# Gas line adapter: 1/4 inch metal gasket face seal to 1/4 NPT

## Who needs it and why
Builders of high-purity gas and vacuum lines must join welded 1/4 inch tube to the pipe ports of regulators, gauges, valves and chambers. The port side is fitted once. The line side is opened for service, often where the line can hardly move lengthwise.

## What it must fit
- **Port:** 1/4-18 NPT female, ASME B1.20.1.
- **Line:** 6.35 mm tube, 0.89 mm wall, with a 316 gland and a silver-plated 9/16-18 UNF-2B nut.
- **Gasket:** 11.9 x 5.6 x 0.7 mm, nickel (1/8 turn past finger tight) or copper (1/4 turn).
- **Standard male face, measured back from the sealing crest:** crest circle 7.85 mm, 0.4 mm proud; 11.4 mm diameter to 3.1 mm, where the gasket retainer clips; 12.2 mm diameter to 4.8 mm; then the nut thread. The nut reaches 12.7 mm.
- **Tools:** ordinary inch open-ended wrenches.

## Targets
- Length 42 mm at most; 21 mm at most across its widest point.
- Working pressure 400 bar at room temperature.
- Vacuum to 1e-5 mbar; bake-out at 150 °C.
- Helium leak at the face seal 1e-8 std cm³/s at most.
- 50 standard litres of nitrogen a minute at 3 bar absolute, losing 15 mbar at most.
- Survives a 50 Nm pull on the wrench at the port.
- Bore and sealing surface Ra 0.4 µm or finer.
- Gases: nitrogen, argon, helium, hydrogen. No pockets that hold gas.

## Making it
- 20,000 a year.
- Our trade is turned fittings, made in lots on bar lathes.
- Bar must be sawn to under half a metre for the lathe.
- Our lathe tools cannot pass over the top of a narrow raised ring; they cut one side at a time.

---

**What loads the fitting**

Both ends are standard, so my freedom lies in the bore, the profile of the sealing ring, the wrench section, the material and how it is all made. Three loads matter: the wrench at the port, the squeeze on the gasket, and gas pressure.

I start with the squeeze. An eighth of a turn on a 1.411 mm pitch moves the nut 0.176 mm, so each side of a nickel gasket is dented by 0.088 mm. With a ring of 1.2 mm radius, that dent is 0.90 mm wide. Around a 7.85 mm circle this makes 22 mm². Nickel resists a dent at roughly three times its flow stress, say 570 MPa, which gives about 13 kN. This ignores elastic stretch and is an estimate to be tested.

**One piece or two**

I could turn a face seal end and a pipe end separately and weld them. The weld would run through the wetted bore, which would then need finishing again, and its heat would soften hardened bar beside it. One solid piece has no joint to leak and no pocket, so the body is one piece with a straight bore.

**The bore**

The line's tube has a bore of 6.35 - 2 x 0.89 = 4.57 mm, and I carry that size right through. At 3 bar absolute the nitrogen moves at 18 m/s. Its dynamic pressure is about 5.8 mbar, and entry, friction and exit cost about 1.7 times that: 10 mbar. A 4 mm bore would lose (4.57/4)^4 = 1.7 times as much, 17 mbar, and miss the target.

**The sealing bead**

The crest circle and height are fixed; the curve is mine. Doubling the 1.2 mm radius would widen the dent and raise the squeeze by about 40%. Halving it would leave a narrower seal, which a scratch crosses more easily. I keep 1.2 mm.

Inside the bead, a cone at 30 degrees from the end face leads tangentially off the arc into the bore. There is no edge between arc and cone, and the gap under the gasket widens toward the bore, so it can purge. Outside the bead a narrow flat remains at the end of the nose. With copper at a quarter turn, the bead sinks 0.18 mm of its 0.4 mm, so the flat stays 0.22 mm clear of the gasket and the whole load stays on the bead.

**Nut thread and its neck**

The nut thread's root is 12.49 mm across. The 12.2 mm pilot in front and the 12.1 mm neck behind both lie below it, so the threading tool enters and leaves in air. Full crests run for 6.1 mm. If only three turns carry the gasket load plus 2.7 kN of pressure, the shear is 15.7 kN / 88 mm² = 178 MPa.

The nut must never bottom, because its turn alone sets the squeeze. The hexagon therefore starts 15.7 mm behind the crest. That leaves 3.0 mm beyond the nut, and still 2.6 mm after a quarter turn.

**Hexagon**

A 9/16 inch hexagon is 14.29 mm across flats and, at the bar's lower limit, 14.18 mm. The 14.24 mm nut thread would not fit inside it. A 3/4 inch hexagon measures 22.0 mm over its corners and breaks the 21 mm limit. An 11/16 inch hexagon would pass both limits but only adds metal, so I take 5/8 inch: 15.875 mm across flats, 18.3 mm over corners and 7.9 mm long. The bar tolerance is minus only, so a wrench always goes on. Both ends are chamfered conically at 15 degrees to take off the sharp corners.

**Pipe end**

The taper thread enters 5.8 mm by hand and up to three turns, 4.2 mm, by wrench. I give it the standard's 10.2 mm. It then runs out into an 11.6 mm neck, which lies just under the root there and gives the tool room before the hexagon. After full tightening, 4.2 mm still separates the port from the hexagon, so the taper wedges before anything seats. The tip is chamfered to 10.8 mm, below the first root, so that the thread starts cleanly.

**Why hardened 316**

The weakest section under the wrench is the thread root at the port's mouth. At hand-tight depth it is 11.37 mm across. With the 4.57 mm bore, 50 Nm gives 178 MPa in shear, or 308 MPa equivalent. The gasket load is also hard on the bead's base, a ring 9.64 mm outside and 5.82 mm inside: 13 kN / 46 mm² = 280 MPa in compression. Copper's wider dent at a quarter turn, 31 mm², would make it 380 MPa even if copper were as hard as nickel. Annealed 316 yields at about 205 MPa and fails both. Cold-drawn, strain-hardened 316 to ASTM A276 condition S yields at 515 MPa and passes both. It also suits the listed gases and matches the gland.

**Making 20,000 a year**

Round bar would need six flats milled on every body. Hexagon bar brings its flats with it, provided that nothing else on the body is larger, and nothing is. We don't stock this bar, so it is drawn to order. A 484 mm length yields 11 bodies at 40.8 mm each and leaves a stub for the chuck.

The pipe end is turned first, on the bar, and parted off. The second chucking turns nose, bead, cone and nut thread in one grip, which is how I can ask for 0.05 mm run-out between bead and thread. The bore is over eight diameters long. It is drilled at 4.4 mm with pecking and coolant, then honed to 4.55 mm.

Our tools can't cross the bead's crest, so two of them turn its slopes and leave 0.04 mm. One form stone, guided on the nose, then takes crown and cone together without a seam. This is why the arc is open, convex and tangent to the cone.

Electropolishing and passivation finish the surface. Polishing removes about 0.01 mm, which brings the bore to 4.57 mm. On 30 degree flanks it lowers a pitch diameter by 2 x 0.01 / sin 30° = 0.04 mm, so both threads are cut that much over size. Bore and bead are held to Ra 0.25 µm.

**Fitting it**

The body contains no bought parts and needs no assembly. The fitter tapes the pipe thread, leaving the first turn bare, and wrenches the body into the port. The nut goes over the gland before the gland is welded to the line. Then a new gasket goes in, the nut is run finger tight, and the body's hexagon is held while the nut takes its 1/8 or 1/4 turn.

**Check against the brief**

- **Length and width:** met, 37.8 mm of 42 mm and 18.3 mm of 21 mm.
- **Standard male face:** met as drawn, 11.4 mm across to 3.1 mm and 12.2 mm to 4.8 mm.
- **20,000 a year:** not shown; the machine time per body has to be worked out first.
- **400 bar:** met by calculation for the body; the seal of the taped thread at that pressure is to be tested. I rate the body at 551 bar. The wall at the end of the nose, 10.6 mm outside and 5.82 mm inside, then sees 103 MPa, under a 138 MPa allowable. The bead is thinner, but it is only 0.4 mm high and the nose behind it supports it. The line's own tube sees 126 MPa at 400 bar, so a thin wall there may limit the line to less.
- **50 Nm:** met, 308 MPa against 515 MPa.
- **Flow:** met by calculation, about 10 mbar of 15 mbar.
- **Finish:** met as specified, Ra 0.25 µm on bore and bead against 0.4 µm.
- **Vacuum and bake-out:** to be tested. I expect 1e-6 mbar and 200 °C, both limited by the tape in the pipe thread and not by the metal.
- **Helium leak:** to be tested on made-up joints.
- **Opening in place:** met with a bare gasket; a retainer that clips on endwise needs more room, so the buyer must say whether a side-loading one will do. Nothing on the body enters the gland. The line has to part by just over 0.35 mm at most, the depth of both dents, to free the old gasket and take a new one.
- **Pockets:** met in the bore. Missed at the pipe thread, whose bare first turn leaves a spiral gap open to the gas; the buyer must be asked whether the port can change to a face seal.

The weak spots come with these choices. The bead stands proud, so one scratch scraps the body; it needs a cap until fitting, and every one is inspected at 10x. There is no hard stop, so the squeeze depends on the fitter's turn. Wet halogens would pit the steel. And the bar has to be ordered ahead.

design.py (build123d, millimetres) builds the pieces and their assembly, and ends with product, the parts list, where each made piece names the folder of its shop programs. Its other words: order: each copy with the way it comes from, and how far; part_of: the larger machine; yearly: how many are made in a year; spec: the ratings, loads, sizes and flows of such a product; tolerances: datums, sizes and fits that matter, by piece.

FILE: design.py
from math import atan, ceil, cos, degrees, radians, sin, sqrt, tan

from build123d import *


# The body lies along X, with the crest of the sealing bead at x = 0.
LENGTH = 37.8
BORE_D = 4.57  # 0.180 inch, one size right through
BORE_LIMITS = [-0.05, 0.05]  # after electropolishing
PITCH = IN / 18
FLANK_ANGLE = 30

# Hexagon for a 5/8 inch wrench
HEX_AF = 5 / 8 * IN  # the flats keep the grainy skin of the drawn bar
HEX_UNDER = 0.11  # h11: minus only, so that the wrench always goes on
HEX_FRONT = 15.7
HEX_LENGTH = 7.9
HEX_FACE_D = 15.7
HEX_CHAMFER_ANGLE = 15
NECK_FILLET = 0.5

# Face seal 1/4 male
BEAD_D = 7.85
BEAD_HEIGHT = 0.4
BEAD_R = 1.2
CONE_ANGLE = 30  # entry cone, from the end face
NOSE_D = 11.4
NOSE_END = 3.1
NOSE_FILLET = 0.4
PILOT_D = 12.2
PILOT_END = 4.8

# Nut thread 9/16-18 UNF-2A, ASME B1.1
UNF_D = 14.24  # limits 14.03 to 14.25
UNF_PITCH_D = 13.28
UNF_ROOT_FLAT = 0.25
UNF_CHAMFER = 0.7
UNF_START = 3.6  # the groove begins clear of the pilot
UNF_END = 12.7
UNF_NECK_D = 12.1

# Pipe thread 1/4-18 NPT, ASME B1.20.1
NPT_PITCH_D = 12.126  # at the tip
NPT_HEIGHT = 0.8 * PITCH
NPT_ROOT_FLAT = 0.06
NPT_TAPER = 1 / 16
NPT_LENGTH = 10.2
NPT_RUN_OUT = 11.5  # from the tip to where the groove has run into the neck
NPT_NECK_D = 11.6
TIP_FACE_D = 10.8  # just under the thread's root
TIP_CHAMFER = 0.8
MOUTH_D = 5.4  # countersink at the pipe end

HEX_BACK = HEX_FRONT + HEX_LENGTH
HEX_CORNER_D = HEX_AF / cos(radians(30))
HEX_CHAMFER = (HEX_CORNER_D - HEX_FACE_D) / 2 * tan(radians(HEX_CHAMFER_ANGLE))
BEAD_FOOT_D = BEAD_D + 2 * sqrt(BEAD_R**2 - (BEAD_R - BEAD_HEIGHT) ** 2)
CONE_D = BEAD_D - 2 * BEAD_R * sin(radians(CONE_ANGLE))  # the cone is tangent to the bead
CONE_START = BEAD_R * (1 - cos(radians(CONE_ANGLE)))
FLANK_SLOPE = tan(radians(FLANK_ANGLE))
UNF_ROOT_D = UNF_PITCH_D - (PITCH / 2 - UNF_ROOT_FLAT) / FLANK_SLOPE


def npt_major_d(from_tip):
    return NPT_PITCH_D + from_tip * NPT_TAPER + NPT_HEIGHT


def npt_root_d(from_tip):
    return NPT_PITCH_D + from_tip * NPT_TAPER - (PITCH / 2 - NPT_ROOT_FLAT) / FLANK_SLOPE


# Corners (x, radius), from each end toward the hexagon
SEAL_STEPS = [
    (NOSE_END, NOSE_D / 2),
    (NOSE_END + (PILOT_D - NOSE_D) / 2, PILOT_D / 2),
    (PILOT_END, PILOT_D / 2),
    (PILOT_END + UNF_CHAMFER, UNF_D / 2),
    (UNF_END - (UNF_D - UNF_NECK_D) / 2, UNF_D / 2),
    (UNF_END, UNF_NECK_D / 2),
]
PIPE_STEPS = [
    (LENGTH, TIP_FACE_D / 2),
    (LENGTH - TIP_CHAMFER, npt_major_d(TIP_CHAMFER) / 2),
    (LENGTH - NPT_LENGTH, npt_major_d(NPT_LENGTH) / 2),
    (LENGTH - NPT_LENGTH - (npt_major_d(NPT_LENGTH) - NPT_NECK_D) / 2, NPT_NECK_D / 2),
]


def thread_turn(x, root_d, root_flat, taper=0):
    """One right-hand turn of a thread's groove, from x on top toward the pipe end."""
    width = 0.99 * PITCH  # ends just above the crests
    height = (width - root_flat) / 2 / FLANK_SLOPE
    cone = atan(taper / 2)
    with BuildPart() as turn:
        with BuildLine():
            path = Helix(PITCH / cos(cone), PITCH, root_d / 2,
                         center=(x, 0, 0), direction=(1, 0, 0), cone_angle=-degrees(cone))
        for end in (path @ 0, path @ 1):
            with BuildSketch(Plane.XZ), Locations((end.X, end.Z)):
                Polygon((-root_flat / 2, 0), (root_flat / 2, 0), (width / 2, height), (-width / 2, height), align=None)
        sweep(multisection=True, is_frenet=True)
    return turn.part


def make_body():
    with BuildPart() as body:
        # Hexagon, its corners turned off to a cone on both sides
        with BuildSketch(Plane.YZ.offset(HEX_FRONT)):
            RegularPolygon(HEX_CORNER_D / 2, 6)
        extrude(amount=HEX_LENGTH)
        with BuildSketch():
            Polygon((HEX_FRONT, 0), (HEX_FRONT, HEX_FACE_D / 2),
                    (HEX_FRONT + HEX_CHAMFER, HEX_CORNER_D / 2), (HEX_BACK - HEX_CHAMFER, HEX_CORNER_D / 2),
                    (HEX_BACK, HEX_FACE_D / 2), (HEX_BACK, 0), align=None)
        revolve(axis=Axis.X, mode=Mode.INTERSECT)

        # Seal end: nose, pilot, thread blank and neck
        with BuildSketch():
            Polygon((BEAD_HEIGHT, 0), (BEAD_HEIGHT, NOSE_D / 2), *SEAL_STEPS,
                    (HEX_FRONT, UNF_NECK_D / 2), (HEX_FRONT, 0), align=None)
        revolve(axis=Axis.X)
        fillet(body.faces().sort_by(Axis.X)[0].edges(), NOSE_FILLET)

        # Pipe end: tapered thread blank and neck
        with BuildSketch():
            Polygon((LENGTH, 0), *PIPE_STEPS, (HEX_BACK, NPT_NECK_D / 2), (HEX_BACK, 0), align=None)
        revolve(axis=Axis.X)

        # Both necks blend into the hexagon
        shoulders = body.faces().filter_by(Plane.YZ).sort_by(Axis.X)[1:3]
        fillet([face.inner_wires()[0].edge() for face in shoulders], NECK_FILLET)

        # Sealing bead
        with BuildSketch():
            with BuildLine():
                bead = ThreePointArc((BEAD_HEIGHT, BEAD_FOOT_D / 2), (0, BEAD_D / 2), (CONE_START, CONE_D / 2))
                Polyline(bead @ 1, (CONE_START, 0), (BEAD_HEIGHT, 0), bead @ 0)
            make_face()
        revolve(axis=Axis.X)

        # Through bore, with the entry cone and the countersink at the pipe end
        with Locations(Plane.ZY.offset(-CONE_START)):
            CounterSinkHole(BORE_D / 2, CONE_D / 2, counter_sink_angle=180 - 2 * CONE_ANGLE)
        with Locations(Plane.YZ.offset(LENGTH)):
            CounterSinkHole(BORE_D / 2, MOUTH_D / 2, counter_sink_angle=90)

        # Nut thread
        for k in range(ceil((UNF_END - UNF_START) / PITCH)):
            add(thread_turn(UNF_START + k * PITCH, UNF_ROOT_D, UNF_ROOT_FLAT), mode=Mode.SUBTRACT)

        # Pipe thread
        for k in range(ceil(NPT_RUN_OUT / PITCH)):
            from_tip = NPT_RUN_OUT - k * PITCH
            add(thread_turn(LENGTH - from_tip, npt_root_d(from_tip), NPT_ROOT_FLAT, NPT_TAPER), mode=Mode.SUBTRACT)
    return body.part


AXIS_Z = HEX_AF / 2  # it lies on a flat of the hexagon
MATERIAL = "stainless steel 316"
# Strain-hardened, since annealed bar would twist at the necks
BAR_ORDER = f"5/8 inch hexagon +0/-{HEX_UNDER} mm, cold-drawn, ASTM A276 condition S, yield 515 MPa min"
WETTED_RA = 0.25
RATED_BAR = 551  # the body alone, at room temperature

if __name__ == "__main__":
    assembly = Compound(children=[
        Location((0, 0, AXIS_Z)) * make_body(),  # Body-1
    ])

product = {
    "name": "Metal gasket face seal fitting, 1/4 male to 1/4 NPT",
    "yearly": 20000,
    "part_of": "high-purity gas line",
    "pieces": {"Body": {"folder": "body", "material": MATERIAL, "stock": BAR_ORDER,
                        "finish": "polished stainless steel"}},  # electropolished
    "order": [{"put": ["Body-1"]}],
    "tolerances": {"Body": {
        "general": "ISO 2768-fH",
        "datums": [[BEAD_HEIGHT, NOSE_D / 2 - 1.5 * NOSE_FILLET, 0],  # end face
                   [UNF_START + 3.5 * PITCH, 0, UNF_D / 2]],  # nut thread
        "features": [{"at": [LENGTH / 2, 0, 0], "d": BORE_D, "size": BORE_LIMITS, "position": 0.2, "ra": WETTED_RA},
                     {"at": [NOSE_END - 1, NOSE_D / 2, 0], "size": "h9", "position": 0.05, "ra": 0.4}],
        "bead": {"at": [0, BEAD_D / 2, 0], "d": BEAD_D, "size": [-0.1, 0.1], "height": BEAD_HEIGHT, "place": 0.025,
                 "radius": BEAD_R, "profile": 0.01, "run_out_to_thread": 0.05, "ra": WETTED_RA,
                 "inspect": "every body at 10 x for flats and scratches; contour, run-out and Ra on 1 in 50"}}},
    "spec": {
        "size": [LENGTH, HEX_CORNER_D, HEX_AF],
        "grams": 37,
        "mates": [["Body-1", "face seal 1/4 male", [0, 0, AXIS_Z], [-1, 0, 0]],
                  ["Body-1", "1/4 NPT", [LENGTH, 0, AXIS_Z], [1, 0, 0]]],
        "wetted": ["Body-1"], "meets": ["N2", "Ar", "He", "H2"],
        "vacuum": ["Body-1"], "mbar": 1e-6, "bake_c": 200,  # both limited by the pipe thread's sealant
        "bar": RATED_BAR, "loads": [{"in": "Body-1", "bar": RATED_BAR}],
        "flows": [{"of": "nitrogen", "bar": RATED_BAR, "bore": BORE_D,
                   "in": [1, 0, AXIS_Z], "out": [LENGTH - 1, 0, AXIS_Z]}],
    },
}
